Hand-over note after visiting a cleaning contractor for shops, stations and offices.

They can't staff their night rounds. They want a self-driving floor scrubber-dryer that washes hard floors, takes the dirty water up again and returns to its dock alone. We would build 1,000 a year.

**Work**
- Washed path at least 400 mm; 1 m/s; at least 2 h at full cleaning power per charge.
- Carries 42 kg of clean water when brim-full. Suction 16 kPa.
- Floor left dry on straights and in bends.
- Ramps up to 7%, fully laden.
- Supply: 25.6 V nominal, able to deliver 1,200 W.

**Size**
- At most 650 mm wide when driving straight, 900 mm long, 1,250 mm high.
- Must turn round in a 1,200 mm aisle.
- At most 120 kg empty, so that one person can push it when it has stopped.

**Knocks and hands**
- 250 N of push where people take hold of it.
- 500 N head-on against the front.
- 100 N on the edge of an open top cover.

**Place**
- Indoors, level floors, spray and detergent, public present. IEC 63327 applies.

**Their dock exists and stays.** Heights are above the floor, seen on the machine's back:
- charging at 29 V, 30 A through two 30 mm round contacts, 180 mm apart, 420 mm high;
- clean water through a G1/2 coupling on the centreline, 520 mm high;
- dirty water through a 44 mm spout, 60 mm to the machine's left, 255 mm high.

**Service**
- Cleaners change the parts that wear on the floor without tools.
- A technician changes the battery on site without draining the machine.

**Cost**
- Works cost up to 6,000 dollars, with tooling spread over the first 5,000 machines.

Processes and suppliers are open.

The designer's answer:

Axes: x to the machine's left, y to the rear, z up from the floor; the drive axle lies at y = 200.

**What 42 kg of water does to the machine**

1. **Loads.** I aim at 95 kg empty, so 137 kg laden, or 1,344 N. A quarter is 336 N. Water shifts and ramps tilt, so I allow 500 N on each drive wheel and castor.
   - A 7% ramp takes 1,344 × 0.07 = 94 N. Rolling at 2% takes 27 N. Brushes and wiper, about 295 N on the floor at a friction of 0.5, take 148 N. Together: 269 N.
   - At full suction and brush load I expect about 670 W, so 2 h needs 1,340 Wh.

**A small footprint, so the water stands upright**

2. **Tanks.** They stand one behind the other, clean in front, waste behind, with both mouths under one lid. Stacked tanks would bury the lower mouth. The clean tank is stepped, and the 12.5 kg battery lies under the step. Its volume is 18.5 + 25.2 = 43.7 L before ribs and ties, about 41.5 L after.
   - Suction loads each large face of the waste tank with 0.41 × 0.656 × 16,000 = 4.3 kN. Six moulded ties join the faces; four tie the clean tank against bulging.
   - Both are rotation-moulded HDPE. Blow moulds cost far more, which 1,000 a year doesn't repay within the cost aim.

**Turning within 1,200 mm**

3. **Two brushes instead of one.** Two discs with 238 mm tufts, 224 mm apart, wash 462 mm and mesh by 14 mm, so no stripe stays between them. One 400 mm disc, with the castors still ahead of it, would push the nose 162 mm further forward. The nose now sweeps about 533 mm from the axle's middle; that would become about 690 mm, a circle of 1,380 mm.

4. **Wheels.** Two 170 mm hub motors of 17 N m give 2 × 17 / 0.085 = 400 N against 269 N. At 675 degrees a second they run 1 m/s. In-line geared motors of 250 W are some 200 mm long, and only 124 mm lie between tyre and wiper arm. Spring brakes hold without power; hand levers release them for pushing.

5. **Two castors.** With the centre of gravity near y = 0, the tipping line over a front corner lies 146 mm away. One central castor would leave 85 mm. Their joint rating, 150 kg, exceeds the whole laden mass.

**Keeping brushes and wiper on the floor**

6. **Brush deck.** Parallel links keep it level. Two springs of 1.33 N/mm, squeezed 42 mm, add 112 N to about 11 kg of deck. Lifted 40 mm, springs and weight ask 218 + 108 = 326 N; the actuator gives 750 N. Its screw locks itself. A slot at the rod lets the deck follow the floor.

7. **Wiper.** The bar is 583 mm wide, 60 mm beyond the brushes on each side. Fixed to the frame, its middle would slide at 38 degrees to straight ahead in a 300 mm bend (tan = 234/300). So it trails on an upright pivot, 24 degrees each way, with a centring spring. Open slots let a snagged bar pull off. Its two support wheels slide off their axles once the bar is off and a spring cotter is pulled out by hand; held by screws, they would need a tool.

**A frame without press tools**

8. **Frame.** Laser-cut S235, 2 to 6 mm thick, is welded and powder coated. Stamping dies for some twenty shapes would break the cost aim. The sheet parts of brush deck and wiper are stainless 304.
   - The bumper rail is 5 mm thick. Near the rounded corners its posts stand about 225 mm apart across the push, so 500 N give 500 × 225 / 4 / 150 mm³ = 188 MPa. At 3 mm it would be about 520 MPa, above yield.
   - Its outer posts are pushed across their 4 mm, with 33 mm free between rail and base plate: 500 × 33 / 2 / 91 mm³ = 91 MPa.

9. **Handle.** 250 N in the middle of the 22 × 1.5 grip tube, 414 mm long, gives 25.9 N m / 464 mm³ = 56 MPa. The bar that carries it sees 125 N × 23 mm / 54 mm³ = 53 MPa. Yield is 235 MPa.

10. **Lid.** 100 N at 0.56 m is 56 N m. Two hinges with stops of 40 N m each take it, screwed to a 6 mm steel plate.

11. **Covers.** ABS, injection moulded. Thermoforming would be cheaper to tool but can't form the tabs and magnet posts behind the skin.

**Power, leads and stopping**

12. **Battery.** 25.6 V × 60 Ah = 1,536 Wh. The machine shuts down at a tenth of its charge, which leaves 1,382 Wh, or 2.1 h at 670 W. 1,200 W is 47 A, under the 60 A fuse. It slides out forward through a 268 × 236 mm hatch behind a service plate. Leads unplug in front of the hatch, so no fixed one crosses it.

13. **Stopping.** The stop button and brake-lever switches act through a two-channel relay on the contactor and on the drive's torque. The bumper's switch strip has its own relay, which then allows only reversing.

14. **Leads and hoses.** They run beside, behind and under the tanks. Those to the lid have slack at the hinge, those to the deck a loop. The 38 mm suction hose rises from the bar to the top of the waste tank.

**Bought:** hub motors, castors, brush motors, brushes, actuators, battery, vacuum motor, pump, valves, sensors, computer, drive, relays, hinges.

**Making**
- Frame, brackets, deck: laser cut and bent; frame and deck then welded.
- Covers, lid, caps, lenses: injection moulded with draft.
- Tanks: rotation moulded, then routed and drilled; shims take up their spread.
- Wiper channel: gravity die cast aluminium. Blades, pads, gaskets: die cut.
- Bumper and splash guard: pressed rubber.
- Pivots, contacts, spring seats: turned.

**Assembly**
1. Weld and coat the frame; fit vacuum motor, pump and strainer.
2. Hang the wiper arm, then the brush deck; drive the pivot screws through the side frames before the wheels go on.
3. Fit wheels, castors, electronics and tanks.
4. Fit top band, side panels, base and rear covers, front shell, handle and lid.
5. Slide in the battery; close with service plate and front panel.
6. Fit brushes, lower side covers and wiper bar.

**Check against the brief**
- Path: met, 462 mm against 400 mm. Speed: met, the 1 m/s asked for. Running time: 2.1 h at 670 W, but vacuum, brushes, pump and computer alone are rated 300 + 300 + 30 + 30 = 660 W, so with the wheels' share, up to 175 W at the floor, it could fall to 1.7 h, and motor losses and sensors take more: missed at rated load.
- Clean water: about 41.5 L brim-full by the sum, so 42 kg is missed by about 0.5 kg, to be confirmed by filling. The dock stops at about 36 L, but the waste tank's sensor trips at about 26 L, so the machine may return with clean water left: the waste tank must grow by some 10 L, or the contractor be asked whether early returns will do.
- Suction: motor rated 16 kPa; the tank under it is to be tested.
- Dry floor: to be tested. I expect bends from 300 mm radius to be covered; tighter ones are run with the water off, so those are missed as washed floor.
- Ramp: force met, 400 N against 269 N; grip on wet floors to be tested. With brushes and wiper down the drive wheels carry only about 430 N, somewhat more uphill, so they need a friction of 0.5 to 0.6. Where a wet floor gives less, ramps must be driven with both lifted, which takes 121 N. The castors are unsprung, which suits only level floors and ramps.
- Supply: fuse and isolator carry the 47 A; the battery must be ordered for that current.
- Size: met, 583 × 797 × 1,104 mm within 650 × 900 × 1,250 mm. The wiper swings wider in bends.
- Aisle: met, about 1,070 of 1,200 mm.
- Mass: met, 95 of 120 kg by estimate. Pushing it with the brakes released takes about 19 N, or 167 N if brushes and wiper are still down.
- Push of 250 N: grip tube and bar hold; a push on the loop behind the tube bends the bar over a wider span, still to be worked out; their welds to the 2 mm side frames are to be tested.
- Front, 500 N: met, with at most 188 MPa in the rail against a yield of 235 MPa. The bumper stands out only 13 mm, so it detects contact but doesn't provide the stopping distance from 1 m/s: stopping in time for people is missed.
- Open lid, 100 N: in the middle of the edge each hinge stop takes 28 of its 40 N m; a push on a corner loads one hinge more, so that, the lid and the plate are to be tested. If one stop gets over 40 of the 56 N m, stronger hinges are needed.
- Dock: met, all couplings at the given places. Driving and docking alone isn't shown: sensors and computer are there, the software isn't in the model.
- Spray and detergent, IEC 63327: to be tested.
- Wear parts: met, for brushes by magnets, for wiper blades by hand knobs and for the wiper's two support wheels by spring cotters. A brush passes between front cover and tyre with about 9 mm to spare.
- Battery: met; six screws, tanks untouched.
- Cleaning board: its actuator drivers run only in short spells, as the longest stroke, 50 mm, lasts 5 s; their heating is to be tested, like that of the vacuum and brush switches, which carry about 25 A throughout.
- Cost: not costed; parts, work and a 5,000th of the tooling must be added up against 6,000 dollars before release. Laser-cut frame and rotation-moulded tanks serve it.

**To do next**

The model that follows has none of these yet; all four hold up its release.
1. Contact at 1 m/s: a safety laser scanner must stop the machine before it touches anyone. Its stopping distance and price are to be worked out.
2. Battery: 100 Ah, so 0.9 × 2,560 Wh / 2 h = 1,152 W, against 660 + 175 = 835 W before motor losses and sensors. It gets about 8 kg heavier, which makes the machine 103 kg, and its size must be settled before the tank's.
3. Clean tank: 20 mm taller, which adds 400 × 238 × 20 mm = 1.9 L and lifts the lid; a wall moulded 1 mm too thick over its 1 m² would take 1 L of that. Taller still if the bigger battery raises the tank's step.
4. Tight bends and early returns: ask the contractor whether a later straight pass may wash the bends, and whether the machine may return with clean water left. If it may not, the waste tank must grow by some 10 L.

design.py (build123d, millimetres) builds the pieces and their assembly, and ends with product, the parts list, where each made piece names the folder of its shop programs. Its other words: bodies: what moves as one, the first standing still; joins: how the copies of a body hold; joints: a tree, each at 0 in the pose drawn; stops: copies that meet at the end of a range; loops: pins that close a linkage; rolls: how it runs on the floor; springs: their two ends; cables: drawn only; order: each copy with the way it comes from, and how far; show: about six seconds of the product at work; along: threaded on before the wire is fixed; bends: pressed aside as the other moves; carries: the load of its use; yearly: how many are made in a year; spec: the ratings, loads, sizes and flows of such a product; drives: what moves each axis; tools: tool points with their payload. Part 1 of 5:

FILE: design.py
"""Upright robot floor scrubber-dryer. The front is toward -y, the robot's left toward +x."""
import math
from functools import cache

from build123d import *


# The skin: one ruled surface from the floor to SKIN_HIGH; pairs hold the size at the floor and at the top
SKIN_HIGH = 1000
SKIN_HALF = (271, 245)
SKIN_FRONT = (-314, -265)
NOSE_FULL = (3.0, 2.05)  # 2 is an ellipse, 6 nearly square
NOSE_Y = -95  # the nose ends and the flat flank begins
BODY_TAIL = (167, (372, 346), (3.2, 4))  # waist, back, fullness
HANDLE_TAIL = (205, (472, 472), (4, 4))
LID_TAIL = (167, (325, 325), (5, 5))
FLANK_DRAFT = 0.011  # the flanks lean in from the waist, so that front and rear covers leave their moulds
WALL, SHELL_WALL, REAR_WALL = 3, 4, 3.5
UNDER = 4.5  # the dark panels lie this far under the white ones
GAP, SEAM, GLUE = 1.5, 0.5, 0.05

# Covers
HEM_Z, BUMPER_LOW, BUMPER_TOP, BUMPER_OUT = 26, 29, 69, 13
BUMPER_Z, CHAMBER, SWITCH_STRIP = (BUMPER_LOW + BUMPER_TOP) / 2, (8, 13), (7, 6)  # the hollow in the bumper and the switch in it: out, half height
BASE_TOP, SLOT_TOP = 170, 214  # floor and roof of the lidar slot
SILL_REAR_Z = 189
COLLAR = (911, 0.21)  # top edge of shell and handle: height at y = 0, rise
SHOULDER = (729, 0.47)  # their lower edge
SHELL_FOOT_Y, SHELL_KNEE_Y = -15, 29
DOOR_LOW, DOOR_HIGH, DOOR_HALF, DOOR_CORNER = 279, 759, (222, 203), 56
DOOR_POSTS = [(s * 172, z) for s in (1, -1) for z in (390, 650)]
DOOR_SCREWS, EAR_Y, EAR_SIZE = [(s * 32, 272) for s in (1, -1)], -294.5, (16, 17)  # two ears under the panel, one at each end of its finger scoop
BROW, DOOR_SEAL = (6, 1.5), (3, 7, 1.8)  # the step over the panel: high, deep; the seal behind its rim: wide, deep, squeezed
SHELL_SCREWS = [(s * 172, z) for s in (1, -1) for z in (340, 520, 700)]
BAY_OPENING, BAY_SEAL = (155, 747), (187, 300, 756, 44)  # half width and top; the seal round it: half width, foot, top, corner
SEAL_WIDE, SEAL_THICK, SEAL_GROOVE = 6, 3, 2
OVAL_Z, OVAL_SIZE, OVAL_FLOOR_Y, LEVEL_CAMERA_Z = 466, (144, 54), -279, 461
RECESS_LOW, RECESS_HIGH, RECESS_HALF = 301, 428, (89, 76)
RECESS_APEX, RECESS_SLOPE = (-252, 403), 30
PANEL_SCREWS = [(-55, 320), (-30, 690), (242, 280), (215, 852)]
PANEL_BACK_Y = 296
HOSE_SLOT = ((185, 256), (233, 754))  # centres of its ends
HOSE_SLOT_WIDTH, HOSE_SLOT_DEPTH, DRAIN_D = 38, 29, 25
SONAR_AT = (78, 357)
REAR_SCREWS = [(s * 146, z) for s in (1, -1) for z in (250, 520, 780)]
REAR_TOP, ARCH_HALF, ARCH_TOP = 822, 235, 165
HOSE_WINDOW_Z, FILL_PORT_Z, FILL_PORT_HOLE = 325, 520, 21.5  # for a G1/2 fitting
CONTACTS, CONTACT_Y = [(s * 90, 420) for s in (1, -1)], 354  # places, and the floor of their wells
REAR_SONARS, REAR_SONAR_Y, DOCK_CAMERA, DOCK_CAMERA_Y = [(s * 110, 232) for s in (1, -1)], 357, (0, 620), 352
CHARGER_SOCKET, CHARGER_SOCKET_Y = (60, 490), 352
POD_AT, POD_TURN, POD_LONG, POD_OUT, POD_RIDGE, POD_WIDE, POD_RIM = (44, 899), 39, 134, 28, 37, 58, 2
WING_SCREWS, POD_BRACKET_Z, WING_POST = [(59, 45.5), (107, 45.5)], 16, (12, 14)  # along the pod and across it; they hold camera and shell to the frame
POD_SCREW_XS, POD_SCREW_Z, POD_LEAN, POD_WALL = (68, 98), 7, 0.07, 2.5  # the pod is screwed to the camera's bracket through its rear side
PLUG_GRIP, PLUG_WINDOW, PLUG_HOLE = (12, 6.4, 22), (18, 9, 2), 22  # USB Type-C; the openings in brackets and shell pass a Type-A plug too
HANDLE_AT, HANDLE_TURN, HANDLE_LIP = (300, 922), 18, 15
HANDLE_BAR_BACK, HANDLE_SCREW_X = 155, 90
TOP_Z, TOP_TURN = 980, 3.5  # the plane of the band's rim, which rises to the rear
LID_UNDER, LID_RIM, LID_EDGE, LID_CROWN, LID_INSET = 5, 30, 46, 54, 9
DOME_Y, PLINTH_HIGH = -98, 48
CONTROL_Y, KNOB_X, KEY_X = 194, 60, 143
LID_SCREWS = [(s * x, y) for s in (1, -1) for x, y in ((110, -165), (165, 20), (150, 250))]
HINGE_X, HINGE_Y, HINGE_Z, HINGE_PITCH = 101, 308, 12, 30
WINDOW_Y, BAND_LAP = -150, 24  # the smoked window ends here; the band reaches so far down behind the shell
TOP_SCREWS, DECK_SCREWS = [(s * 110, -174) for s in (1, -1)], [(s * 40, 323) for s in (1, -1)]  # in front and at the rear
FIXED_LEAF, FIXED_ROW, LEAF_ROWS = (44, -3, 26), 16, (-30, -70)  # wide, front, back; the screws of both leaves; all from the hinge's axis
HINGE_SCREWS = [(s * HINGE_X + k * HINGE_PITCH / 2, HINGE_Y + FIXED_ROW) for s in (1, -1) for k in (1, -1)]
LEAF_SCREWS = [(x, HINGE_Y + row) for row in LEAF_ROWS for x, _ in HINGE_SCREWS]
SPREADER, SPREADER_Y, DOME_POST, DOME_PCD = (240, 220, 20), -40, (45, 22, 18), 33  # the 3D lidar's heat sink under the lid, and its post: across, bore, high
MOUTH, MOUTH_Y, GASKET = (300, 100), {"clean": -40, "waste": 179}, 6  # the tanks' mouths under the lid
DECK_OPENING = (MOUTH[0] + 30, MOUTH[1] + 30, 35)  # the caps lie free in these
LID_CABLE, LID_CABLE_SLOT, KERB, TOP_SPRUE_Y = (-45, 272), (50, 20), 4, 70
SKIRT_SCREWS = [(0, -282), (160, -260), (-160, -260)]
SILL_TABS, SILL_POSTS = [(246, -78), (246, 110)], [(-60, 115), (135, 115)]  # the sills pull off for the brushes
LEAF_BOSS, STIFFENER = 9, (54, 14, -10, 286)  # the channels in the lid: wide, high, front, back

SHEET, PLATE, BRACKET = 2, 4, 3
BASE_Z, SHELF_Z = 100, 310  # undersides
FRAME_X, FRONT_Y, REAR_Y, BULKHEAD_HALF = 230, -190, 305, 190
SIDE_FRONT_Y, SIDE_REAR_Y = -126, 256
SLOT_WALL = [(45, -208), (243, -128), (257, -97)]
RAIL, RAIL_Z = [(261, -115), (254, -181), (232, -232), (192, -271), (142, -293), (63, -305)], (31, 67)  # behind the bumper
RAIL_THICK, RAIL_POST, RAIL_POST_X, NOSE_POST_X = 5, 34, 32, 46
SIDE_TOP = (925, 950)  # at the front and at the rear
HINGE_PLATE, HINGE_HALF, RIB_DEEP, REAR_WINDOW = 6, HINGE_X + 25, (12, 27), 192  # a rib runs from each hinge down to the shelf
HARNESS_Z, PLUG_Z, POWER_Z, RISER_Y = 297, 536, 586, -170  # where leads cross the front bulkhead, and run behind it
RISERS = [(s * 155, RISER_Y) for s in (1, -1)]  # the leads from below rise beside the battery's way out
WHEEL_LEAD_X, LAMP_LEAD = 80, (188, -175)
POWER_XS, CONVERTER_LEAD, FILL_HOSE_AT = range(-84, 13, 24), (0, 730), (-130, 280)  # grommets in bulkhead and shelf
GROMMET_HOLE, LARGE_GROMMET_HOLE = 16, 20
HARNESS_WINDOWS, HARNESS_WINDOW = [(s * 90, HARNESS_Z - 1) for s in (1, -1)], (110, 18, 7)
SIGNAL_WINDOW, ACCESS_D = (-2, 660), 15  # upright, beside the computer's sockets; the holes that a driver passes

WHEEL_D, WHEEL_WIDE, WHEEL_X, AXLE_Y = 170, 50, 197, 200
AXLE_Z, AXLE_D, AXLE_FLATS = WHEEL_D / 2, 20, 16
CLAMP_SIZE, CLAMP_X, CLAMP_PITCH = (50, 66, 14.8), 139, (28, 44)
LEVER_IN, LEVER_THICK, LEVER_LONG, LEVER_TURN = 29, 3, 97, 15  # the brakes' release levers, inboard of the tyres
BRAKE_SWITCH, BRAKE_SWITCH_Y, BRAKE_SWITCH_GAP = (26, 28, 21), 276, 1.5  # each senses its lever while the brake is on
CASTOR_AT, CASTOR_HOLES, CASTOR_D, CASTOR_TRAIL = (105, -218), (51.5, 61.5), 75, 30

# Brush deck
BRUSH_X, DECK_Y, DECK_R = 112, -10, 124
BRUSH_D, BRUSH_BACK_D, TUFTS_D = 238, 218, 214  # the tufts flare and mesh by 14 between the brushes, so that the path of 462 has no gap
TROUGH_R, FEED_R = 64, 56  # the water drops inside the trough's wall, which leads it to the holes at its foot
DECK_Z, DECK_LIFT = 49, 40  # underside; the actuator has 10 more of stroke, which it runs out in work
DECK_TOP = DECK_Z + BRACKET
MOTOR_PCD, SHAFT_D, HUB_AF, HUB_LOW, HUB_HIGH, MAGNET_PCD = 76, 15, 50, 26, 20, 38
CHEEK_X, BUSH_X = 43, 43.5  # outer faces of the brackets, and of the bushes' flanges
LINK_DECK, LINK_FRAME, LINK_APART = (42, 117), (150, 137), 50  # the lower link's pins; a driver from the side passes behind the motors
DECK_ACTUATOR_Y, HANGER_DROP, CLEVIS_RISE, CLEVIS_HALF, CLEVIS_SLOT = -18, 32, 34, 15.5, 18
SPRING_X, SPRING_Y, BRIDGE_Z = 43, -80, 160
VALVE_Y = 62
PUMP_AT, STRAINER_AT = (202, -20), (146, 330, 172)

# Squeegee
BLADE_MIDDLE, BLADE_TIP, BLADE_HALF, BLADE = (421, 447), 359, 290, 3  # inner faces of the front and rear blade
CHANNEL_LOW, CHANNEL_TOP, CHANNEL_HALF, CHANNEL_WALL = 20, 66, 281, 5
KNOB_XS, SUCTION_D = (-135, -55, 55, 135), 38
ARM_PIN, ARM_Z, SWING_Y, SWING, SQUEEGEE_LIFT = (185, 130), 82, 150, 24, 11
STOP_Y, ANCHOR_Y, ARM_ACTUATOR_Y = 235, 375, 278  # the stop hangs from the arm, the spring's anchor from the carrier
PRESS_Y, PRESS_Z, PRESS_SCREWS = 326, 175, [(s * 11, 319) for s in (1, -1)]  # the spring that presses the squeegee down, and its bracket
ARM_TRAVEL = round((ARM_ACTUATOR_Y - ARM_PIN[0]) * math.sin(math.radians(SQUEEGEE_LIFT)))
# The support wheels are set 3 higher in their slots, so that the blades bend on the floor; both are drawn with straight blades
ROLLER_X, ROLLER_Y, ROLLER_D, ROLLER_SLOT = 58, 374, 50, 8
CARRIER_FLANGE, CARRIER_HALF = (146, 392, 26), 72  # front, back, depth; over its ears

# Tanks and supply
TANK_HALF, TANK_WALL, TANK_Z, PAD = 205, 5, 319, 6
TANK_SHIM, FALL_X, FALL = 4, 25, 4  # shims take up the moulding's width; the waste tank's floor falls to its drains
CLEAN_Y, CLEAN_STEP_Z, WASTE_Y = (-150, 15, 98), 570, (105, 255)
TANK_BOSSES = {"clean": [(56, 440), (-60, 620), (-60, 880)], "waste": [(140, 440), (174, 912)]}
PADS, TANK_FEET = [(0, 56), (140, 135), (140, 228)], [(-175, 135), (-175, 225)]
VACUUM_AT, VACUUM_EARS = (-98, 215), [(-98 + 70 * math.cos(math.radians(a)), 215 + 70 * math.sin(math.radians(a))) for a in (90, 210, 330)]
DRAIN_Z, DRAIN_BORE, WASTE_DRAIN, CLEAN_DRAIN, INLET_X, INLET_Z = 240, 20, (105, 185), (-93, 56), 28, 915
TANK_TIES = {"waste": [(x, z) for x in (-40, 95) for z in (450, 665, 870)],  # moulded tubes that hold a tank's faces: apart against 16 kPa of suction,
             "clean": [(x, z) for x in (-68, 68) for z in (440, 670)]}  # and together against the water
DUMP_AT, DUMP_Z, DUMP_D, DUMP_BORE, DUMP_BEND, DUMP_TAIL = (60, 205), 255, 48, 40, 40, 65  # the waste tank's outlet to the dock
RINSE_AT, RINSE_VALVE, DIODE_AT = (-160, 880), (-137, 425), (131, 590)  # the spray head in the waste tank; two units on the rear bulkhead
ISOLATOR_AT, ISOLATOR_KNOB, ISOLATOR_LEADS = (131, 715), (24, 18, 62), [(-118, 724), (-100, 706)]  # on the rear bulkhead; its knob: across, over its screws, long; grommets in the front one
ISOLATOR_HOLE, ISOLATOR_AXIS = ISOLATOR_KNOB[0] + 2, (ISOLATOR_AT[0], ISOLATOR_AT[1] + ISOLATOR_KNOB[1])
BREATHER = (150, 50)
NIPPLES = [(s * 170, 65) for s in (1, -1)]  # to the pump, and from the fill port
LEVEL_SENSORS = [(-1, 42, 395), (1, 186, 845), (1, 20, 900)]  # side, y, z: clean tank low, waste tank full, clean tank full
BATTERY_SIZE, BATTERY_Y, STRAP_X, STRAP_PLAY = (260, 172, 215), -79, 151, 2
LIDAR_Y = -256

# The bay behind the front panel: middle, size and screws of each unit
HATCH, SERVICE_HALF, SERVICE_Z = (134, 312, 548), 153, (309, 524)  # the battery slides out through the bulkhead, once the service plate is off
SERVICE_Y, SERVICE_SCREWS = FRONT_Y - SHEET, [(s * 143.5, z) for s in (1, -1) for z in (322, 512)]
SERVICE_PINS, PILOT_D, PILOT_SHANK = [(x, 336) for x, _ in SERVICE_SCREWS[::2]], 5, 5.5  # they keep the front cameras' aim
ON_SERVICE_PLATE = ("drive", "speaker")
BAY = {"computer": ((96, 660), (110, 130, 44), [(s * 40, k * 72) for s in (1, -1) for k in (1, -1)]),
       "drive": ((97, 425), (90, 140, 32), [(s * 30, k * 77) for s in (1, -1) for k in (1, -1)]),
       "converter": ((150, 830), (44, 74, 24), [(0, 44), (0, -44)]),
       "edge relay": ((-150, 830), (36, 74, 24), [(0, 44), (0, -44)]),
       "contactor": ((-100, 642), (44, 48, 30), [(0, 32), (0, -32)]),
       "fuse": ((-140, 655), (26, 70, 24), [(0, 42), (0, -42)]),
       "relay": ((-48, 650), (45, 70, 60), [(0, 42), (0, -42)]),
       "branch fuses": ((-44, 724), (24, 32, 30), [(19, 0), (-19, 0)]),
       "speaker": ((0, 333), (40, 40, 14), [(27, 0), (-27, 0)])}
BOARD_AT, BOARD_SIZE, BOARD_HOLES, STANDOFF = (-83, 430), (100, 160), (90, 110), 8
# The computer's sockets, from below: USB and Ethernet, and the positions of two keyed multi-pin plugs; pitch, and height over the bulkhead
DATA_SOCKETS = (("level camera", "down camera", "lidar", "dock camera", "right pod", "left pod", "dome"), 16, 12)
SIGNAL_PINS = (("battery", "drive", "speaker", "board", "right front lamp", "left front lamp", "right rear lamp", "left rear lamp", "edge sensor",
                "right rear sonar", "left rear sonar", "relay", "right sonar", "left sonar", "full sensor", "knob", "matrix",
                "edge relay", "dump valve", "rinse valve", "spare", "supply"), 5, 28)
BATTERY_SOCKETS, POLE_PITCH, SOCKET_DEEP = {"power": (-112, 32), "charge": (0, 32), "bus": (64, 14)}, 16, 6  # x, width
CAMERA_FEET, CAMERA_PITCH = {"level": 512, "down": 364}, 44

WASHER = 1.6  # of size M6
CLEAR = {3: 3.4, 4: 4.5, 5: 5.5, 6: 6.6, 8: 9}
WELD_NUT = {6: (11, 5, 8, 0.75), 8: (14, 6.5, 10.5, 0.9)}  # DIN 929: flats, high, the hole for its collar, the collar's height
INSERT = {4: (5, 8), 6: (7, 10)}  # heat-set inserts: across, long
CLINCH = {3: (4.2, 6.3, 1.5), 4: (5.4, 7.9, 2), 5: (6.4, 8.7, 2)}  # self-clinching nuts: hole, body across and high
X, Y, Z = Vector(1, 0, 0), Vector(0, 1, 0), Vector(0, 0, 1)
LOW = (Align.CENTER, Align.CENTER, Align.MIN)
SIDES = (1, -1)


# ---------------------------------------------------------------- shapes that many pieces share


def tan(degrees):
    return math.tan(math.radians(degrees))


def shape(*corners):
    """A face from corners (u, v) or (u, v, radius)."""
    face = Face(Wire.make_polygon([c[:2] for c in corners]))
    for u, v, radius in (c for c in corners if len(c) == 3):
        face = face.fillet_2d(radius, [min(face.vertices(), key=lambda p: math.hypot(p.X - u, p.Y - v))])
    return face if face.normal_at().Z > 0 else -face


def both(*corners):
    """The corners of one side, and their mirror images."""
    return [*corners, *((-c[0], *c[1:]) for c in reversed(corners))]


def rod(at, way, d, length, far_d=None):
    """A cylinder, or a cone if its far end differs."""
    plane = Plane(origin=at, z_dir=way)
    return Solid.make_cone(d / 2, far_d / 2, length, plane) if far_d else Solid.make_cylinder(d / 2, length, plane)


def folded(points, thick):
    """The section of a bent sheet that lies left of a line of points; the inside radius is one thickness."""
    path = [Vector(*p) for p in points]
    ways = [(b - a).normalized() for a, b in zip(path, path[1:])]
    near, far = [], []
    for p, a, b in zip(path, ways[:1] + ways, ways + ways[-1:]):
        q = p + (Z.cross(a) + Z.cross(b)) * (thick / (1 + a.dot(b)))
        turn = a.cross(b).Z
        radii = ((), ()) if abs(turn) < 1e-6 else ((2 * thick,), (thick,)) if turn > 0 else ((thick,), (2 * thick,))
        near.append((p.X, p.Y, *radii[0]))
        far.append((q.X, q.Y, *radii[1]))
    return shape(*near, *reversed(far))


def across(y):
    """The plane at y, seen from the front: u is x, v is z, and it extrudes forward."""
    return Plane.XZ.offset(-y)


def edge_z(line, y):
    return line[0] + line[1] * y


def quarter(half, waist, root, tip, full, inset):
    """Points from a flank round to the middle of the nose or tail."""
    points, deep = [], tip - root
    for k in range(13):
        c, s = math.cos(k * math.pi / 24), math.sin(k * math.pi / 24)
        r = (abs(c) ** full + s**full) ** (-1 / full)
        normal = Vector(abs(c) ** (full - 1) / half, s ** (full - 1) / deep).normalized()
        y = root + deep * r * s
        points.append(Vector((half - FLANK_DRAFT * abs(y - waist)) * r * c, y) - normal * inset)
    return points


def outline(z, inset=0, tail=BODY_TAIL, shrink=0, slope=0, at_z=None):
    """The skin's section at z, moved in by a wall (inset) or drawn smaller (shrink), and laid at at_z."""
    waist, back, full = tail
    rows = [(quarter(SKIN_HALF[i] - shrink, waist, NOSE_Y, SKIN_FRONT[i] + shrink, NOSE_FULL[i], inset),
             quarter(SKIN_HALF[i] - shrink, waist, waist, back[i] - shrink, full[i], inset)) for i in (0, 1)]
    ends = []
    for low, high in zip(*rows):
        side = [a + (b - a) * (z / SKIN_HIGH) for a, b in zip(low, high)]
        side = [(p.X, p.Y, (z if at_z is None else at_z) + slope * (p.Y - NOSE_Y)) for p in side]
        ends.append(side + [(-x, y, h) for x, y, h in side[-2::-1]])
    nose, rear = ends[0][::-1], ends[1]
    curve = lambda points: Edge.make_spline([Vector(p) for p in points], parameters=list(range(len(points))))
    return Wire([curve(nose), Edge.make_line(nose[-1], rear[0]), curve(rear), Edge.make_line(rear[-1], nose[0])])


@cache
def hull(inset=0, tail=BODY_TAIL):
    """All that lies inside the skin."""
    return Solid.make_loft([outline(z, inset, tail) for z in (-80, SKIN_HIGH + 120)], ruled=True)


def layer(outer, inner, tail=BODY_TAIL):
    return hull(outer, tail) - hull(inner, tail)


def flank(y, z, inset=0, tail=BODY_TAIL):
    """A plane on the left flank: u runs to the rear, v up, and its normal out."""
    lean = (SKIN_HALF[0] - SKIN_HALF[1]) / SKIN_HIGH
    x = SKIN_HALF[0] - lean * z - FLANK_DRAFT * (tail[0] - y) - inset
    return Plane(origin=(x, y, z), x_dir=(FLANK_DRAFT, 1, 0), z_dir=(1, -FLANK_DRAFT, lean))


@cache
def corner(z, end, share):
    """A plane on the skin of the left front (end 0) or rear corner, at a share of the way round that end."""
    edge = sorted(outline(z).edges().filter_by(GeomType.BSPLINE), key=lambda e: e.center().Y)[end]
    u = share if edge.position_at(0).X > 0 else 1 - share
    p, normal = edge.position_at(u), edge.tangent_at(u).cross(Z)
    normal *= math.copysign(1, normal.X)
    return Plane(origin=p, x_dir=Z.cross(normal), z_dir=normal)


def on(at, way, x_dir=None):
    """The place of a piece whose z axis points that way."""
    return Plane(origin=at, z_dir=way, x_dir=x_dir).location


def opposite(place):
    """The place of a right-hand piece, from that of its left-hand twin."""
    plane, flip = Plane(place), lambda v: Vector(-v.X, v.Y, v.Z)
    return on(flip(plane.origin), flip(plane.z_dir), -flip(plane.x_dir))


def grid(centre, pitch):
    return [(centre[0] + s * pitch[0] / 2, centre[1] + k * pitch[1] / 2) for s in SIDES for k in SIDES]


def top_z(y, depth=0):
    """The height at y of a plane so deep under the band's rim."""
    return TOP_Z + y * tan(TOP_TURN) - depth / math.cos(math.radians(TOP_TURN))


def turned(*corners):
    """A round body about z from corners (radius, z)."""
    with BuildPart() as body:
        with BuildSketch(Plane.XZ):
            add(shape(*corners))
        revolve(axis=Axis.Z)
    return body.part


def right(left):
    """The right-hand piece of a pair."""
    with BuildPart() as part:
        add(left)
        mirror(about=Plane.YZ, mode=Mode.REPLACE)
    return part.part


TOP = Pos(0, 0, TOP_Z) * Rot(TOP_TURN, 0, 0)
HANDLE = Pos(0, *HANDLE_AT) * Rot(HANDLE_TURN, 0, 0)
POD = flank(*POD_AT, -0.02, HANDLE_TAIL).location * Rot(0, 0, -POD_TURN)
POD_FACE = Pos(POD_LONG / 2 + 16, POD_RIDGE * 0.57, POD_OUT * 0.57) * Rot(math.degrees(math.atan2(POD_OUT, POD_RIDGE)), 0, 0)
POD_CABLE = (POD_LONG / 2 + 16, 36)
POD_SIDE = Vector(0, 1, POD_LEAN).normalized()
POD_SCREW_HEADS = [on((x, POD_WIDE + 2 - POD_LEAN * POD_SCREW_Z, POD_SCREW_Z), POD_SIDE, X) for x in POD_SCREW_XS]  # in the left pod
WING_SEATS = [POD * on((*at, -SHELL_WALL - 0.02), -Z) for at in WING_SCREWS]
LAMPS = {"front": corner(127, 0, 0.15), "rear": corner(190, 1, 0.25)}
EDGE_SENSOR = corner(97, 0, 0.168)
BUMPER_LEAD = corner(BUMPER_Z, 0, 0.012)
SLOT_ENDS = [flank(*end, UNDER + 1).origin for end in HOSE_SLOT]
SLOT = Plane(origin=(SLOT_ENDS[0] + SLOT_ENDS[1]) / 2, x_dir=SLOT_ENDS[1] - SLOT_ENDS[0], z_dir=Y.cross(SLOT_ENDS[1] - SLOT_ENDS[0]))
SLOT_LONG = (SLOT_ENDS[1] - SLOT_ENDS[0]).length
CEILING = Plane(origin=(0, *RECESS_APEX), x_dir=X, z_dir=(0, tan(RECESS_SLOPE), 1))  # of the recess; v runs to the rear
CAMERA_SIZE, CAMERA_DEEP = (84, 22), 12


# ---------------------------------------------------------------- covers


def door_well(grow, back_y):
    """The front panel's outline, drawn back to back_y with 1 degree of draft."""
    with BuildPart() as well:
        for y in (SKIN_FRONT[0] - 80, back_y):
            g = grow - (y + 250) * tan(1)
            with BuildSketch(across(y)):
                add(shape(*both((DOOR_HALF[0] + g, DOOR_LOW - g, DOOR_CORNER + g), (DOOR_HALF[1] + g, DOOR_HIGH + g, DOOR_CORNER + g))))
        loft(ruled=True)
    return well.part


def shell_edge(back=0):
    """The corners of the front shell's rear edge, moved back."""
    return [(SHELL_FOOT_Y + back, SLOT_TOP, 68), (SHELL_KNEE_Y + back, edge_z(SHOULDER, SHELL_KNEE_Y) - 0.7 * back, 115 - back)]


SHELL_SPRUE_Z = 560


def bay_seal(thick):
    """An arch over the bay's opening, from the floor of its groove."""
    half, foot, top, radius = BAY_SEAL
    with BuildPart() as seal:
        with BuildSketch(across(FRONT_Y - SEAL_GROOVE)):
            add(shape(*both((half, foot), (half, top, radius))))
            add(shape(*both((half - SEAL_WIDE, foot), (half - SEAL_WIDE, top - SEAL_WIDE, radius - SEAL_WIDE))), mode=Mode.SUBTRACT)
        extrude(amount=-thick)
    return seal.part


def finger_scoop(grow):
    """The pocket under the front panel that its two ears lie in."""
    (x, z), half = DOOR_SCREWS[0], EAR_SIZE[0] / 2
    with BuildPart() as scoop:
        for y, wider, lower in ((EAR_Y - 10, 2.5, 9), (EAR_Y + grow, 1.5, 5.5)):
            with BuildSketch(across(y)):
                add(shape(*both((x + half + wider + grow, z - lower - grow, 3 + grow), (x + half + wider + grow, DOOR_LOW + 2))))
        loft(ruled=True)
    return scoop.part


def brow():
    """The shallow step over the front panel, which runs out round its corners."""
    high, deep = BROW
    with BuildPart() as step:
        add(Pos(0, 0, high) * door_well(GAP - 1, FRONT_Y + 20))
        with BuildSketch(Plane.XY.offset(DOOR_HIGH - DOOR_CORNER)):
            Rectangle(600, 900)
        extrude(amount=100, mode=Mode.INTERSECT)
        add(hull(deep, HANDLE_TAIL), mode=Mode.SUBTRACT)
    return step.part


@cache
def make_front_shell(drilled=True):
    seam_y, nose_y = HANDLE_TAIL[0] - SEAM, SKIN_FRONT[0] - 20
    with BuildPart() as shell:
        add(layer(0, SHELL_WALL, HANDLE_TAIL))
        with BuildSketch(Plane.YZ):
            add(shape((nose_y, SLOT_TOP), *shell_edge(), (seam_y, edge_z(SHOULDER, seam_y)), (seam_y, edge_z(COLLAR, seam_y)), (nose_y, edge_z(COLLAR, nose_y))))
        extrude(amount=300, both=True, mode=Mode.INTERSECT)
        add(door_well(GAP + WALL, FRONT_Y) & hull(SHELL_WALL / 2, HANDLE_TAIL))  # the bay behind the panel
        add(finger_scoop(WALL) & hull(SHELL_WALL / 2, HANDLE_TAIL))
        add([rod((x, EAR_Y, z), Y, 11.6, INSERT[4][1] + 4, 11) for x, z in DOOR_SCREWS])
        for room in (door_well(GAP, FRONT_Y - SHELL_WALL), finger_scoop(0), brow()):
            add(room, mode=Mode.SUBTRACT)
        add([rod((x, EAR_Y - 1, z), Y, INSERT[4][0], INSERT[4][1] + 3) for x, z in DOOR_SCREWS], mode=Mode.SUBTRACT)
        with BuildSketch(across(FRONT_Y + 1)):
            for low, high in ((DOOR_LOW + 6, SHELL_SPRUE_Z - 14), (SHELL_SPRUE_Z + 14, BAY_OPENING[1])):
                add(shape(*both((BAY_OPENING[0], low, 15), (BAY_OPENING[0], high, 15))))
            with Locations(*SHELL_SCREWS):
                Circle(CLEAR[5] / 2)
            with Locations(*DOOR_POSTS):
                Circle(8.3)
        extrude(amount=SHELL_WALL + 2, mode=Mode.SUBTRACT)
        add(bay_seal(SEAL_THICK), mode=Mode.SUBTRACT)
        if drilled:
            add(rod((0, FRONT_Y + 1, SHELL_SPRUE_Z), -Y, 12, SHELL_WALL + 2), mode=Mode.SUBTRACT)
            holes = [POD * rod((*at, 1), -Z, d, SHELL_WALL + 2) for at, d in ((POD_CABLE, PLUG_HOLE), *((at, CLEAR[4]) for at in WING_SCREWS))]  # under the pods
            add([*holes, *(hole.mirror(Plane.YZ) for hole in holes)], mode=Mode.SUBTRACT)
    return shell.part


def oval(grow=0):
    with BuildSketch() as sketch:
        with Locations((0, OVAL_Z)):
            SlotOverall(OVAL_SIZE[0] + 2 * grow, OVAL_SIZE[1] + 2 * grow)
    return sketch.sketch


def recess_mouth(grow=0):
    return shape(*both((RECESS_HALF[0] + grow, RECESS_LOW - grow, 7 + grow), (RECESS_HALF[1] + grow, RECESS_HIGH + grow, 7 + grow)))


def magnet_post(at, way, tail=BODY_TAIL):
    """A hollow post from the frame out to a cover; the magnet in its mouth stands 0.1 proud."""
    return (rod(Vector(at) + way * 0.1, way, 15.6, 100, 17.4) & hull(WALL / 2, tail)) - (rod(at, way, 12.2, 100, 10.4) & hull(WALL + 0.3, tail))


def door_ears(grow=0):
    wide, high = EAR_SIZE
    with BuildPart() as ears:
        with BuildSketch(across(EAR_Y + grow)):
            with Locations(*[(x, z + high / 2 - 4.5) for x, z in DOOR_SCREWS]):
                RectangleRounded(wide + 2 * grow, high + 2 * grow, 3)
        extrude(amount=WALL + 2 * grow)
    return ears.part


def make_front_panel():
    with BuildPart() as panel:
        add(layer(0, WALL, HANDLE_TAIL) & door_well(0, FRONT_Y - SHELL_WALL - 1))
        add([magnet_post((x, FRONT_Y, z), -Y, HANDLE_TAIL) for x, z in DOOR_POSTS])
        add(door_ears())
        with BuildSketch(across(-270)):
            add([oval(0.2), recess_mouth(0.2)])
            with Locations(*DOOR_SCREWS):
                Circle(CLEAR[4] / 2)
        extrude(amount=50, mode=Mode.SUBTRACT)
    return panel.part


def make_door_seal():
    """A hollow sponge profile behind the panel's rim, which presses on the wall of the bay all round."""
    wide, deep, squeeze = DOOR_SEAL
    with BuildPart() as seal:
        add(layer(WALL + GLUE, WALL + deep, HANDLE_TAIL) & door_well(GAP + squeeze, FRONT_Y - SHELL_WALL - 1))
        add(door_well(-wide, FRONT_Y), mode=Mode.SUBTRACT)
        add(door_ears(0.5), mode=Mode.SUBTRACT)
    return seal.part


def oval_funnel(grow):
    with BuildPart() as funnel:
        with BuildSketch(across(-294)):
            add(oval(grow - 1))
        with BuildSketch(across(OVAL_FLOOR_Y + grow)):
            with Locations((0, LEVEL_CAMERA_Z + 1)):
                SlotOverall(CAMERA_SIZE[0] + 16 + grow, CAMERA_SIZE[1] + 10 + grow)
        loft(ruled=True)
    return funnel.part


def recess_funnel(grow):
    mouth_y = -300
    with BuildPart() as funnel:
        for y, low, high, half in ((mouth_y, RECESS_LOW + 1, RECESS_APEX[1] + (RECESS_APEX[0] - mouth_y) * tan(RECESS_SLOPE), (RECESS_HALF[0] - 1, RECESS_HALF[1])),
                                   (RECESS_APEX[0] + grow / 2, RECESS_APEX[1] - 10, RECESS_APEX[1] - grow * 0.3, (53, 52))):
            with BuildSketch(across(y)):
                add(shape(*both((half[0] + 1.2 * grow, low - 2.2 * grow, 4 + grow), (half[1] + 1.2 * grow, high + 1.15 * grow, 4 + grow))))
        loft(ruled=True)
    return funnel.part


def bezel(mouth, funnel):
    """A black funnel that fills its window in the front panel, with a flange to glue behind it."""
    with BuildPart() as part:
        add(funnel(2) & hull(WALL + 1, HANDLE_TAIL))
        for grow, outer, inner in ((0, 0, WALL + 1.5), (4, WALL + GLUE, WALL + 2)):
            add(Solid.extrude(across(-260) * mouth(grow).face(), -Y * 60) & layer(outer, inner, HANDLE_TAIL))
        add(funnel(0), mode=Mode.SUBTRACT)
    return part.part


def make_oval_bezel():
    with BuildPart() as part:
        add(bezel(oval, oval_funnel))
        with BuildSketch(across(OVAL_FLOOR_Y + 4)):
            with Locations((0, LEVEL_CAMERA_Z)):
                SlotOverall(CAMERA_SIZE[0] + 2, CAMERA_SIZE[1] + 2)
        extrude(amount=6, mode=Mode.SUBTRACT)
    return part.part


def make_recess_bezel():
    with BuildPart() as part:
        add(bezel(recess_mouth, recess_funnel))
        with BuildSketch(across(RECESS_APEX[0])):
            with Locations((0, RECESS_APEX[1] + 11.5)):
                SlotOverall(CAMERA_SIZE[0] - 6, 12)
        extrude(amount=36, mode=Mode.SUBTRACT)
    return part.part


CAMERA_GASKET, RECESS_PANE = (4, 5, 1), (88, 31, 3)  # thick, out, squeezed; a clear pane of 1 mm


def gasket_outline(grow):
    wide, high = (size + 2 * grow for size in CAMERA_SIZE)
    return wide, high, high / 2 - 0.5


def make_camera_gasket():
    """Closed-cell foam behind the oval bezel, which grips the level camera all round."""
    thick, out, squeeze = CAMERA_GASKET
    with BuildPart() as gasket:
        with BuildSketch():
            RectangleRounded(*gasket_outline(out))
            RectangleRounded(*gasket_outline(-squeeze), mode=Mode.SUBTRACT)
        extrude(amount=thick)
    return gasket.part


def make_recess_pane():
    """It shuts the slot that the lower camera looks through."""
    with BuildPart() as pane:
        with BuildSketch():
            RectangleRounded(*RECESS_PANE)
        extrude(amount=1)
    return pane.part


def under_top(depth):
    """All that lies deeper than this under the plane of the band's rim."""
    return TOP * Solid.make_box(800, 1000, 400, Plane(origin=(-400, -500, -400 - depth)))


def band_edge(rise=0):
    """The corners of the black band's lower edge, from the front; it has a skirt at the rear."""
    low, skirt_y = lambda y: edge_z(COLLAR, y) - BAND_LAP + rise, PANEL_BACK_Y + 1
    return [(-300, low(-300)), (skirt_y, low(skirt_y)), (skirt_y + 3, REAR_TOP - 12 + rise), (400, REAR_TOP - 12 + rise)]


def window_room(grow):
    return Solid.make_box(600, 200, 400, Plane(origin=(-300, WINDOW_Y - 200 + grow, 700))) & under_top(WALL - grow)


def lid_cable_way():
    with BuildPart() as way:
        for height, lean in ((KERB + 1, 0.15), (-WALL - 1, 0)):
            with BuildSketch(Plane(Pos(0, 0, height) * TOP)):
                with Locations(LID_CABLE):
                    SlotOverall(*(size + 2 * lean for size in LID_CABLE_SLOT))
        loft(ruled=True)
    return way.part


def make_top_cover(drilled=True):
    """The black band, closed under the lid by a deck round the tanks' mouths."""
    with BuildPart() as cover:
        add(hull(UNDER) & under_top(0))
        add(hull(UNDER + WALL) & under_top(WALL), mode=Mode.SUBTRACT)
        with BuildSketch(Plane.YZ):
            add(shape(*band_edge(), (400, 1100), (-300, 1100)))
        extrude(amount=300, both=True, mode=Mode.INTERSECT)
        add(window_room(0), mode=Mode.SUBTRACT)
        with BuildSketch(Plane(TOP).offset(-1)):  # a kerb keeps spills out of the leads' slot
            with Locations(LID_CABLE):
                SlotOverall(*(size + 6 for size in LID_CABLE_SLOT))
        extrude(amount=KERB + 1, taper=6)
        add(lid_cable_way(), mode=Mode.SUBTRACT)
        with BuildSketch(Plane(TOP)):
            with Locations(*TOP_SCREWS, *DECK_SCREWS):
                Circle(3)
            with Locations(*[(s * HINGE_X, HINGE_Y + sum(FIXED_LEAF[1:]) / 2) for s in SIDES]):  # the hinges stand on the frame's steel
                RectangleRounded(FIXED_LEAF[0] + 1.2, FIXED_LEAF[2] - FIXED_LEAF[1] + 1.2, 1)
            with Locations(*[(0, y) for y in MOUTH_Y.values()]):
                RectangleRounded(*DECK_OPENING)
        extrude(amount=WALL + 1, both=True, dir=Z, mode=Mode.SUBTRACT)
        if drilled:
            add(TOP * rod((0, TOP_SPRUE_Y, 1), -Z, 8, WALL + 2), mode=Mode.SUBTRACT)
    return cover.part


def make_display_window():
    with BuildPart() as window:
        add(layer(UNDER, UNDER + WALL) & window_room(-GLUE))
        with BuildSketch(Plane.YZ):
            add(shape(*band_edge(), (400, 1100), (-300, 1100)))
        extrude(amount=300, both=True, mode=Mode.INTERSECT)
    return window.part


def hose_trough(grow):
    with BuildPart() as trough:
        for height, lean in ((6, 1), (-HOSE_SLOT_DEPTH - grow, -2)):
            with BuildSketch(SLOT.offset(height)):
                SlotCenterToCenter(SLOT_LONG, HOSE_SLOT_WIDTH + 2 * (grow + lean))
        loft(ruled=True)
    return trough.part


def panel_well(y, z, grow):
    return rod((FRAME_X + 2.5 - grow, y, z), X, 13 + 2 * grow, 45, 16 + 2 * grow)


HOSE_START, HOSE_GRIPS, HOSE_TAB = 66 - SLOT_LONG / 2, (28, 203, 378), (3.8, 8.5, 26)  # along the slot; along the hose, on its ribs; long, wide, high


def hose_tab():
    """Two of them pinch the parked drain hose."""
    long, wide, high = HOSE_TAB
    with BuildPart() as tab:
        for z in (0, high):
            with BuildSketch(Plane.XY.offset(z)):
                RectangleRounded(long - 2 * z * tan(2.1), wide - 2 * z * tan(2.1), 0.8)
        loft(ruled=True)
    return tab.part


@cache
def make_left_panel():
    with BuildPart() as panel:
        add(layer(UNDER, UNDER + WALL))
        with BuildSketch(Plane.YZ):
            add(shape((NOSE_Y, BASE_TOP - 10), (262, BASE_TOP - 10, 10), (262, 735, 40), (PANEL_BACK_Y, 785, 20), (PANEL_BACK_Y, 893, 5), (200, 870, 30), (20, 790, 40), (-60, 725, 40), (NOSE_Y, 330, 40)))
        extrude(amount=300, mode=Mode.INTERSECT)
        add([s & hull(UNDER + WALL / 2) for s in (hose_trough(2.5), *(panel_well(y, z, 2.5) for y, z in PANEL_SCREWS))])
        add([hose_trough(0), *(panel_well(y, z, 0) for y, z in PANEL_SCREWS)], mode=Mode.SUBTRACT)
        add([SLOT.location * Pos(HOSE_START + u, s * ((DRAIN_D + HOSE_TAB[1]) / 2 - 1.6), -HOSE_SLOT_DEPTH - 1) * hose_tab() for u in HOSE_GRIPS for s in SIDES])
        with BuildSketch(SLOT.offset(-HOSE_SLOT_DEPTH + 1)):  # the hose leaves through the floor
            with Locations((-SLOT_LONG / 2 + 25, 0)):
                SlotOverall(80, DRAIN_D + 5)
        extrude(amount=-5, mode=Mode.SUBTRACT)
        with BuildSketch(Plane.YZ.offset(FRAME_X - 1)):
            with Locations(*PANEL_SCREWS):
                Circle(CLEAR[4] / 2)
            with Locations(SONAR_AT):
                Circle(11.2)
        extrude(amount=45, mode=Mode.SUBTRACT)
    return panel.part


def make_right_panel():
    return right(make_left_panel())


STRIP_THICK = 2
STRIP = flank(0, 0, UNDER - GLUE)


@cache
def make_blue_strip():
    knee, inner_knee = shell_edge(4)[1], shell_edge(25)[1]
    lean, end_y = (SHELL_KNEE_Y - SHELL_FOOT_Y) / (knee[1] - SLOT_TOP), 216
    down = lambda c, z: (c[0] - lean * (c[1] - z), z)
    up = lambda c: (end_y, c[1] + SHOULDER[1] * (end_y - c[0]))
    with BuildPart() as strip:
        with BuildSketch():
            add(shape((*down(knee, 534), 1), knee, (*up(knee), 1), (*up((inner_knee[0], inner_knee[1] - 2)), 1), (inner_knee[0], inner_knee[1] - 2, inner_knee[2]), (*down(inner_knee, 550), 2)))
        extrude(amount=STRIP_THICK)
    return strip.part


def fixing_tab(at, way, slotted):
    """A tab that slides under the base plate, with or without a slot for a screw."""
    with BuildPart() as tab:
        for u in (-9, 130):
            with BuildSketch(Plane(origin=Vector(*at, BASE_Z - WALL / 2) + way * u, x_dir=Z.cross(way), z_dir=way)):
                Rectangle(24.6 + 2 * u * tan(2), WALL + 2 * (u - 12) * tan(0.6))
        loft(ruled=True)
        if slotted:
            with BuildSketch(Plane(origin=(*at, BASE_Z), x_dir=way, z_dir=Z)):
                with Locations((-10, 0)):
                    SlotCenterToCenter(20, CLEAR[4])
            extrude(amount=2 * WALL, both=True, mode=Mode.SUBTRACT)
    return tab.part & hull(WALL / 2)


@cache
def make_left_sill():
    front, rear = NOSE_Y + SEAM, BODY_TAIL[0] - SEAM
    with BuildPart() as sill:
        add(layer(0, WALL))
        with BuildSketch(Plane.YZ):
            add(shape((front, HEM_Z), (rear, HEM_Z), (rear, SILL_REAR_Z), (front, BASE_TOP)))
        extrude(amount=300, mode=Mode.INTERSECT)
        add([fixing_tab(at, X, False) for at in SILL_TABS])
        add([magnet_post((FRAME_X, y, z), X) for y, z in SILL_POSTS])
    return sill.part


def make_right_sill():
    return right(make_left_sill())


def base_body(wall):
    """The base under the lidar slot, with its rounded edge; its top falls a little to the front."""
    top, radius = BASE_TOP - wall, 7 - wall
    rows = [outline(-60, wall)] + [outline(top - radius * (1 - math.sin(a)), wall + radius * (1 - math.cos(a)), slope=0.012) for a in (0, 0.5, 1, math.pi / 2)]
    return Solid.make_loft(rows, ruled=True)


EDGE_WINDOW, EDGE_DEEP = (92, 40), 16
BASE_EDGE = [(300, NOSE_Y - SEAM), (258, NOSE_Y - SEAM), (240, -128), (45, -200)]  # its rear edge in plan


def edge_window(grow=0, deep=EDGE_DEEP, taper=0.6):
    with BuildPart() as window:
        with BuildSketch(EDGE_SENSOR.offset(8)):
            RectangleRounded(EDGE_WINDOW[0] + 2 * grow, EDGE_WINDOW[1] + 2 * grow, 3 + max(grow, 0))
        extrude(amount=-8 - deep, taper=taper)
    return window.part


def lamp_holes(end):
    hole = rod(LAMPS[end].origin + LAMPS[end].z_dir, -LAMPS[end].z_dir, 8, 6)
    return [hole, hole.mirror(Plane.YZ)]


def make_base_cover(drilled=True):
    with BuildPart() as cover:
        add(base_body(0) - base_body(WALL))
        with BuildSketch(Plane.XY.offset(HEM_Z)):
            add(shape(*both((300, -340), *BASE_EDGE)))
        extrude(amount=200, mode=Mode.INTERSECT)
        add([fixing_tab(at, -Y, True) for at in SKIRT_SCREWS])
        if drilled:
            add([edge_window(0.1, taper=0), *lamp_holes("front"), BUMPER_LEAD * rod((0, 0, 1), -Z, 5, 6)], mode=Mode.SUBTRACT)
    return cover.part


def bumper_bead(out, half, front=SKIN_FRONT[0] - 30):
    """A D-section round the nose, back from the plane y = front."""
    turns = [math.radians(a) for a in range(-100, 101, 25)]
    with BuildPart() as bead:
        add(Solid.make_loft([outline(BUMPER_Z, -out * math.cos(a), at_z=BUMPER_Z + half * math.sin(a * 0.9)) for a in turns]))
        with BuildSketch():
            add(shape(*both((300, front), (300, NOSE_Y - SEAM))))
        extrude(amount=100, mode=Mode.INTERSECT)
    return bead.part


def make_bumper():
    """A safety edge: its front wall gives 1 and then presses the switch strip behind it."""
    with BuildPart() as bumper:
        add(bumper_bead(BUMPER_OUT, (BUMPER_TOP - BUMPER_LOW) / 2))
        add([hull(-GLUE), bumper_bead(*CHAMBER)], mode=Mode.SUBTRACT)
    return bumper.part


def make_bumper_switch():
    """Its two end caps shut the bumper's hollow."""
    with BuildPart() as strip:
        add([bumper_bead(*SWITCH_STRIP), bumper_bead(*(size - 0.2 for size in CHAMBER), NOSE_Y - 16)])
        add(hull(-GLUE), mode=Mode.SUBTRACT)
    return strip.part


LENS_SIZE, LENS_PROUD = (148, 20), 6


def lens_body(end, wall):
    """A domed strip round a corner, in its own place: z points out."""
    dome = Solid.make_loft([outline(LAMPS[end].origin.Z + rise, wall - out) for rise, out in ((-14, 0), (0, LENS_PROUD), (14, 0))])
    with BuildPart() as body:
        with BuildSketch(Plane.XY.offset(-35)):
            SlotOverall(*(size - 2 * wall for size in LENS_SIZE))
        extrude(amount=45, taper=3)
        add(LAMPS[end].location.inverse() * dome, mode=Mode.INTERSECT)
    return body.part

@cache
def lamp_strip(end):
    """A milky lens, hollow over its lamp."""
    with BuildPart() as lens:
        add(lens_body(end, 0))
        add(LAMPS[end].location.inverse() * hull(-GLUE), mode=Mode.SUBTRACT)
        add(lens_body(end, 2.5), mode=Mode.SUBTRACT)
    return lens.part


def make_left_front_lens():
    return lamp_strip("front")


def make_right_front_lens():
    return right(lamp_strip("front"))


def make_left_rear_lens():
    return lamp_strip("rear")


def make_right_rear_lens():
    return right(lamp_strip("rear"))


EDGE_FLOOR, EDGE_SENSOR_SIZE = 14, (52, 32)


def make_edge_sensor_frame():
    back = EDGE_SENSOR.location.inverse()
    with BuildPart() as frame:
        add(back * (edge_window(0, EDGE_FLOOR + 2) & hull(0)))
        add(back * (edge_window(4, 20) & layer(WALL + GLUE, WALL + 2)))
        with BuildSketch(Plane.XY.offset(2)):
            RectangleRounded(EDGE_WINDOW[0] - 3, EDGE_WINDOW[1] - 3, 2)
        extrude(amount=-2 - EDGE_FLOOR, taper=2, mode=Mode.SUBTRACT)
        Cylinder(3.5, 60, mode=Mode.SUBTRACT)
    return frame.part


def rear_edge():
    """The corners of the rear cover's front edge, from below."""
    seam_y = BODY_TAIL[0] + SEAM
    return [(seam_y, HEM_Z), (seam_y, SILL_REAR_Z), (205, SILL_REAR_Z + 3, 38), (251, 765, 70), (292, REAR_TOP)]


def rear_well(x, z, grow):
    return rod((x, REAR_Y + 3 - grow, z), Y, 15 + 2 * grow, 80, 19 + 2 * grow)


CONTACT_D, CONTACT_SHANK, CONTACT_PIP = 30, 12, (10.5, 3, 3)  # a pip keeps the contact from turning: radius, size, height
FLAT_WELLS = [*((*at, CONTACT_Y) for at in CONTACTS), *((*at, REAR_SONAR_Y) for at in REAR_SONARS), (*DOCK_CAMERA, DOCK_CAMERA_Y), (*CHARGER_SOCKET, CHARGER_SOCKET_Y)]


def flat_well(x, z, y, grow):
    return rod((x, y - grow, z), Y, CONTACT_D + 6 + 2 * grow, 20, CONTACT_D + 12 + 2 * grow)


def make_rear_cover(drilled=True):
    wells = lambda grow: [*(rear_well(x, z, grow) for x, z in REAR_SCREWS), *(flat_well(*at, grow) for at in FLAT_WELLS)]
    with BuildPart() as cover:
        add(layer(0, REAR_WALL))
        with BuildSketch(Plane.YZ):
            add(shape(*rear_edge(), (400, REAR_TOP), (400, HEM_Z)))
        extrude(amount=300, both=True, mode=Mode.INTERSECT)
        add([w & hull(REAR_WALL / 2) for w in wells(3)])
        add(wells(0), mode=Mode.SUBTRACT)
        add([rod((x, CONTACT_Y, z + CONTACT_PIP[0]), Y, CONTACT_PIP[1] - 0.2, CONTACT_PIP[2], CONTACT_PIP[1] - 0.5) for x, z in CONTACTS])
        with BuildSketch(across(400)):
            add(shape(*both((ARCH_HALF, 0), (ARCH_HALF, ARCH_TOP - 40, 20), (130, ARCH_TOP, 40))))
            with Locations((0, HOSE_WINDOW_Z)):
                SlotOverall(130, 84, rotation=90)
            with Locations(*REAR_SCREWS):
                Circle(CLEAR[5] / 2)
            with Locations(*CONTACTS):
                Circle(CONTACT_SHANK / 2 + 0.2)
            with Locations(*REAR_SONARS, DOCK_CAMERA, CHARGER_SOCKET):
                Circle(11.2)
            with Locations((DUMP_AT[0], DUMP_Z)):  # for the dump valve's spout
                Circle(DUMP_D / 2 - 0.5)
            with Locations(ISOLATOR_AXIS):  # for the isolator's knob
                Circle(ISOLATOR_HOLE / 2)
        extrude(amount=120, mode=Mode.SUBTRACT)
        if drilled:
            add([*lamp_holes("rear"), rod((0, 400, FILL_PORT_Z), -Y, FILL_PORT_HOLE, 60)], mode=Mode.SUBTRACT)
    return cover.part


def handle_band(wall):
    """The room between the handle's upper and lower edge."""
    front, back = HANDLE_TAIL[0] + SEAM - 20 * bool(wall), 520
    with BuildPart() as band:
        with BuildSketch(Plane.YZ):
            add(shape(*[(y, edge_z(SHOULDER, y) + 1.1 * wall) for y in (front, back)], *[(y, edge_z(COLLAR, y) - wall) for y in (back, front)]))
        extrude(amount=300, both=True)
    return band.part


def handle_well(x, grow):
    return rod((x, HANDLE_BAR_BACK + 3 - grow, 0), Y, 13 + 2 * grow, 40, 16 + 2 * grow)


def make_handle_loop(drilled=True):
    """Built along its own rise, which is the way that it leaves its mould."""
    back = HANDLE.inverse()
    with BuildPart() as loop:
        add(back * (hull(0, HANDLE_TAIL) & handle_band(0)))
        add(back * (hull(SHELL_WALL, HANDLE_TAIL) & handle_band(WALL)), mode=Mode.SUBTRACT)
        add(back * hull(HANDLE_LIP, HANDLE_TAIL), mode=Mode.SUBTRACT)
        add(back * hull(UNDER - 0.6), mode=Mode.SUBTRACT)
        for s in SIDES:  # screw wells
            add(handle_well(s * HANDLE_SCREW_X, 3) & back * hull(SHELL_WALL / 2, HANDLE_TAIL))
            add(handle_well(s * HANDLE_SCREW_X, 0), mode=Mode.SUBTRACT)
            if drilled:
                add(rod((s * HANDLE_SCREW_X, HANDLE_BAR_BACK - 1, 0), Y, CLEAR[5], 6), mode=Mode.SUBTRACT)
    return loop.part


LINER_WALL, LINER_FRONT, LINER_PAD = 2.5, 30, (0, 177.5, 24)  # the pad takes the gate
LINER_EDGE = [(LINER_FRONT, -22), (102, -20, 4), (102, 20, 4), (LINER_FRONT, 22)]  # it forks round the handle's steel bar


def make_handle_liner():
    """The black inner wall of the handle, between the lips of the loop."""
    with BuildPart() as liner:
        add(HANDLE.inverse() * (layer(HANDLE_LIP - LINER_WALL, HANDLE_LIP, HANDLE_TAIL) & handle_band(WALL + GLUE)))
        with BuildSketch(Plane.YZ):
            add(shape((LINER_FRONT, -80), *LINER_EDGE, (LINER_FRONT, 80), (250, 80), (250, -80)))
        extrude(amount=300, both=True, mode=Mode.INTERSECT)
        add([handle_well(s * HANDLE_SCREW_X, 3.6) for s in SIDES], mode=Mode.SUBTRACT)
        add(rod(LINER_PAD, -Y, 5, 3.2, 5.6))
    return liner.part


def pod_body(wall):
    """The wedge on a shoulder, or the room in it: x runs down its length, y across, z out."""
    face, skew = math.hypot(POD_RIDGE, POD_OUT) / POD_OUT, 0.55
    with BuildPart() as body:
        for z in (-5 * bool(wall), POD_OUT - wall):
            x0, x1 = 0.45 * z + 1.25 * wall, POD_LONG + 12 - 0.05 * z - wall
            y0, y1 = z * POD_RIDGE / POD_OUT + face * wall, POD_WIDE + 2 - POD_LEAN * z - wall
            with BuildSketch(Plane.XY.offset(z)):
                add(shape((x0 + skew * y0, y0, 3), (x1, y0, 3), (x1, y1, 3), (x0 + skew * y1, y1, 3)))
        loft(ruled=True)
    return body.part


def pod_split(grow):
    """The part of the wedge that is white: its flat top, its upper side and its lower end."""
    with BuildPart() as white:
        with BuildSketch(Plane.XY.offset(-10)):
            add(shape((33.3 - 1.7 * grow, POD_RIDGE - 0.8 - grow), (POD_LONG + 20, POD_RIDGE - 0.8 - grow), (POD_LONG + 20, 80), (57.7 - 1.1 * grow, 80)))
        extrude(amount=60, taper=1.5)
    return white.part


def make_left_pod(drilled=True):
    with BuildPart() as pod:
        add((pod_body(0) - pod_body(POD_WALL)) & pod_split(0))
        if drilled:
            add([head * rod((0, 0, 1), -Z, CLEAR[3], POD_WALL + 2) for head in POD_SCREW_HEADS], mode=Mode.SUBTRACT)
    return pod.part


def make_left_pod_face():
    with BuildPart() as face:
        add(pod_body(0) - pod_body(POD_WALL) - pod_split(GLUE))
        add(Solid.make_loft([POD_FACE * Pos(0, 0, h) * camera_outline(grow).wire() for h, grow in ((-0.5, 7), (POD_RIM, 4))]))
        for h in (POD_RIM, 0, -2.5):
            add(Solid.make_loft([Pos(0, 0, z) * POD_FACE * Pos(0, 0, h) * camera_outline(grow).wire() for z, grow in ((-6, 0), (6, 0.3))]), mode=Mode.SUBTRACT)
    return face.part


def camera_outline(grow=0):
    with BuildSketch() as sketch:
        SlotOverall(CAMERA_SIZE[0] + 2 * grow, CAMERA_SIZE[1] + 2 * grow)
    return sketch.sketch


POD_CAMERA_SEAT = POD_FACE * Pos(0, 0, POD_RIM - CAMERA_DEEP)


def camera_holes():
    """Through a bracket, behind a camera: for its two screws and its plug."""
    with BuildPart() as holes:
        with BuildSketch(Plane.XY.offset(1)):
            RectangleRounded(*PLUG_WINDOW)
            with GridLocations(CAMERA_PITCH, 0, 2, 1):
                Circle(CLEAR[3] / 2)
        extrude(amount=-SHEET - 2)
    return holes.part


@cache
def make_pod_bracket():
    """It holds a shoulder camera by its two M3 holes, and the pod by its leg; drawn in the left pod."""
    seat, foot = POD_CAMERA_SEAT.position, (POD_CAMERA_SEAT * Pos(0, -8, 0)).position
    knee_y = seat.Y + (POD_BRACKET_Z - seat.Z) * POD_RIDGE / POD_OUT
    leg = [(POD_WIDE + 2 - POD_WALL - POD_LEAN * z, z) for z in (1, POD_BRACKET_Z)]
    with BuildPart() as bracket:
        with BuildSketch(Plane.YZ.offset(seat.X)):
            add(folded([*leg, (knee_y, POD_BRACKET_Z), (foot.Y, foot.Z)], SHEET))
        extrude(amount=31, both=True)
        add([rod((*at, POD_BRACKET_Z + 1), -Z, CLEAR[4], 4) for at in WING_SCREWS], mode=Mode.SUBTRACT)
        add([head * rod((0, 0, 0), -Z, 3, POD_WALL + SHEET + 1) for head in POD_SCREW_HEADS], mode=Mode.SUBTRACT)
        add(POD_CAMERA_SEAT * camera_holes(), mode=Mode.SUBTRACT)
    return bracket.part


def make_right_pod():
    return right(make_left_pod())


def make_right_pod_face():
    return right(make_left_pod_face())


def lid_body(rows, wall=0):
    """A loft through (height, inset) rows of the lid's outline."""
    return Solid.make_loft([outline(SKIN_HIGH, wall, LID_TAIL, shrink=inset, at_z=z) for z, inset in rows], ruled=True)


def lid_top(wall):
    rows = [(LID_EDGE - 2, 0.6), (LID_EDGE + 1, 2), (LID_EDGE + 3, 8), (LID_CROWN - 1.5, 24), (LID_CROWN, 48)]
    return lid_body([(LID_RIM - 30 * bool(wall), LID_INSET - 1.2 * bool(wall))] + [(z - wall * min(k / 2 + 0.3, 1), LID_INSET + d) for k, (z, d) in enumerate(rows)], wall)


CONTROLS = {"key": (-KEY_X, 16), "knob": (-KNOB_X, 22), "stop": (KNOB_X, 22), "button": (KEY_X, 16)}
PLINTH_SCREWS = [(s * 48, DOME_Y) for s in SIDES]
DOME_SCREWS = [(0, DOME_Y + s * DOME_PCD / 2) for s in SIDES]
LID_BOSS_Z = 35


def make_lid():
    with BuildPart() as lid:
        add(lid_top(0) - lid_top(WALL))
        for x, y in LID_SCREWS:
            add(rod((x, y, LID_BOSS_Z), Z, 8, LID_CROWN - LID_BOSS_Z - 1.5, 8.6))
            add(rod((x, y, LID_BOSS_Z), Z, 3.4, LID_CROWN - LID_BOSS_Z - 2.5, 3.2), mode=Mode.SUBTRACT)
        with BuildSketch(Plane.XY.offset(LID_CROWN + 1)):
            for x, d in CONTROLS.values():
                with Locations((x, CONTROL_Y)):
                    Circle(d / 2 + 0.15)
            with Locations((0, DOME_Y)):
                Circle(DOME_POST[0] / 2 + 0.5)
            with Locations(*PLINTH_SCREWS):
                Circle(CLEAR[4] / 2)
        extrude(amount=-WALL - 2, mode=Mode.SUBTRACT)
    return lid.part


def liner_body(wall):
    """The lid's underside, chamfered all round, with a finger recess in front."""
    rows = [(LID_UNDER + wall, LID_INSET + 20), (LID_RIM - 0.3 + 20 * bool(wall), LID_INSET + 1 - 16.5 * bool(wall))]
    with BuildPart() as body:
        add(lid_body(rows, 1.2 * wall))
        with BuildSketch(Plane.XY.offset(LID_UNDER - 4)):
            add(shape(*both((75 + wall, -300), (62 + wall, -212 + wall, 12))))
        extrude(amount=19 + wall, taper=8, mode=Mode.SUBTRACT)
    return body.part


def liner_well(x, y, grow):
    return rod((x, y, LID_BOSS_Z - 2.5 + grow), -Z, 11 + 2 * grow, LID_BOSS_Z - LID_UNDER - 1.5, 14 + 2 * grow)


def make_lid_liner():
    with BuildPart() as liner:
        add(liner_body(0) - liner_body(WALL))
        add([liner_well(x, y, 2.5) for x, y in LID_SCREWS])
        add([liner_well(x, y, 0) for x, y in LID_SCREWS], mode=Mode.SUBTRACT)
        with BuildSketch():
            with Locations(*LID_SCREWS):
                Circle(CLEAR[4] / 2)
            with Locations(*LEAF_SCREWS):
                Circle(LEAF_BOSS / 2 + 0.3)
            with Locations(LID_CABLE):
                SlotOverall(*LID_CABLE_SLOT)
        extrude(amount=LID_BOSS_Z + 1, mode=Mode.SUBTRACT)
    return liner.part
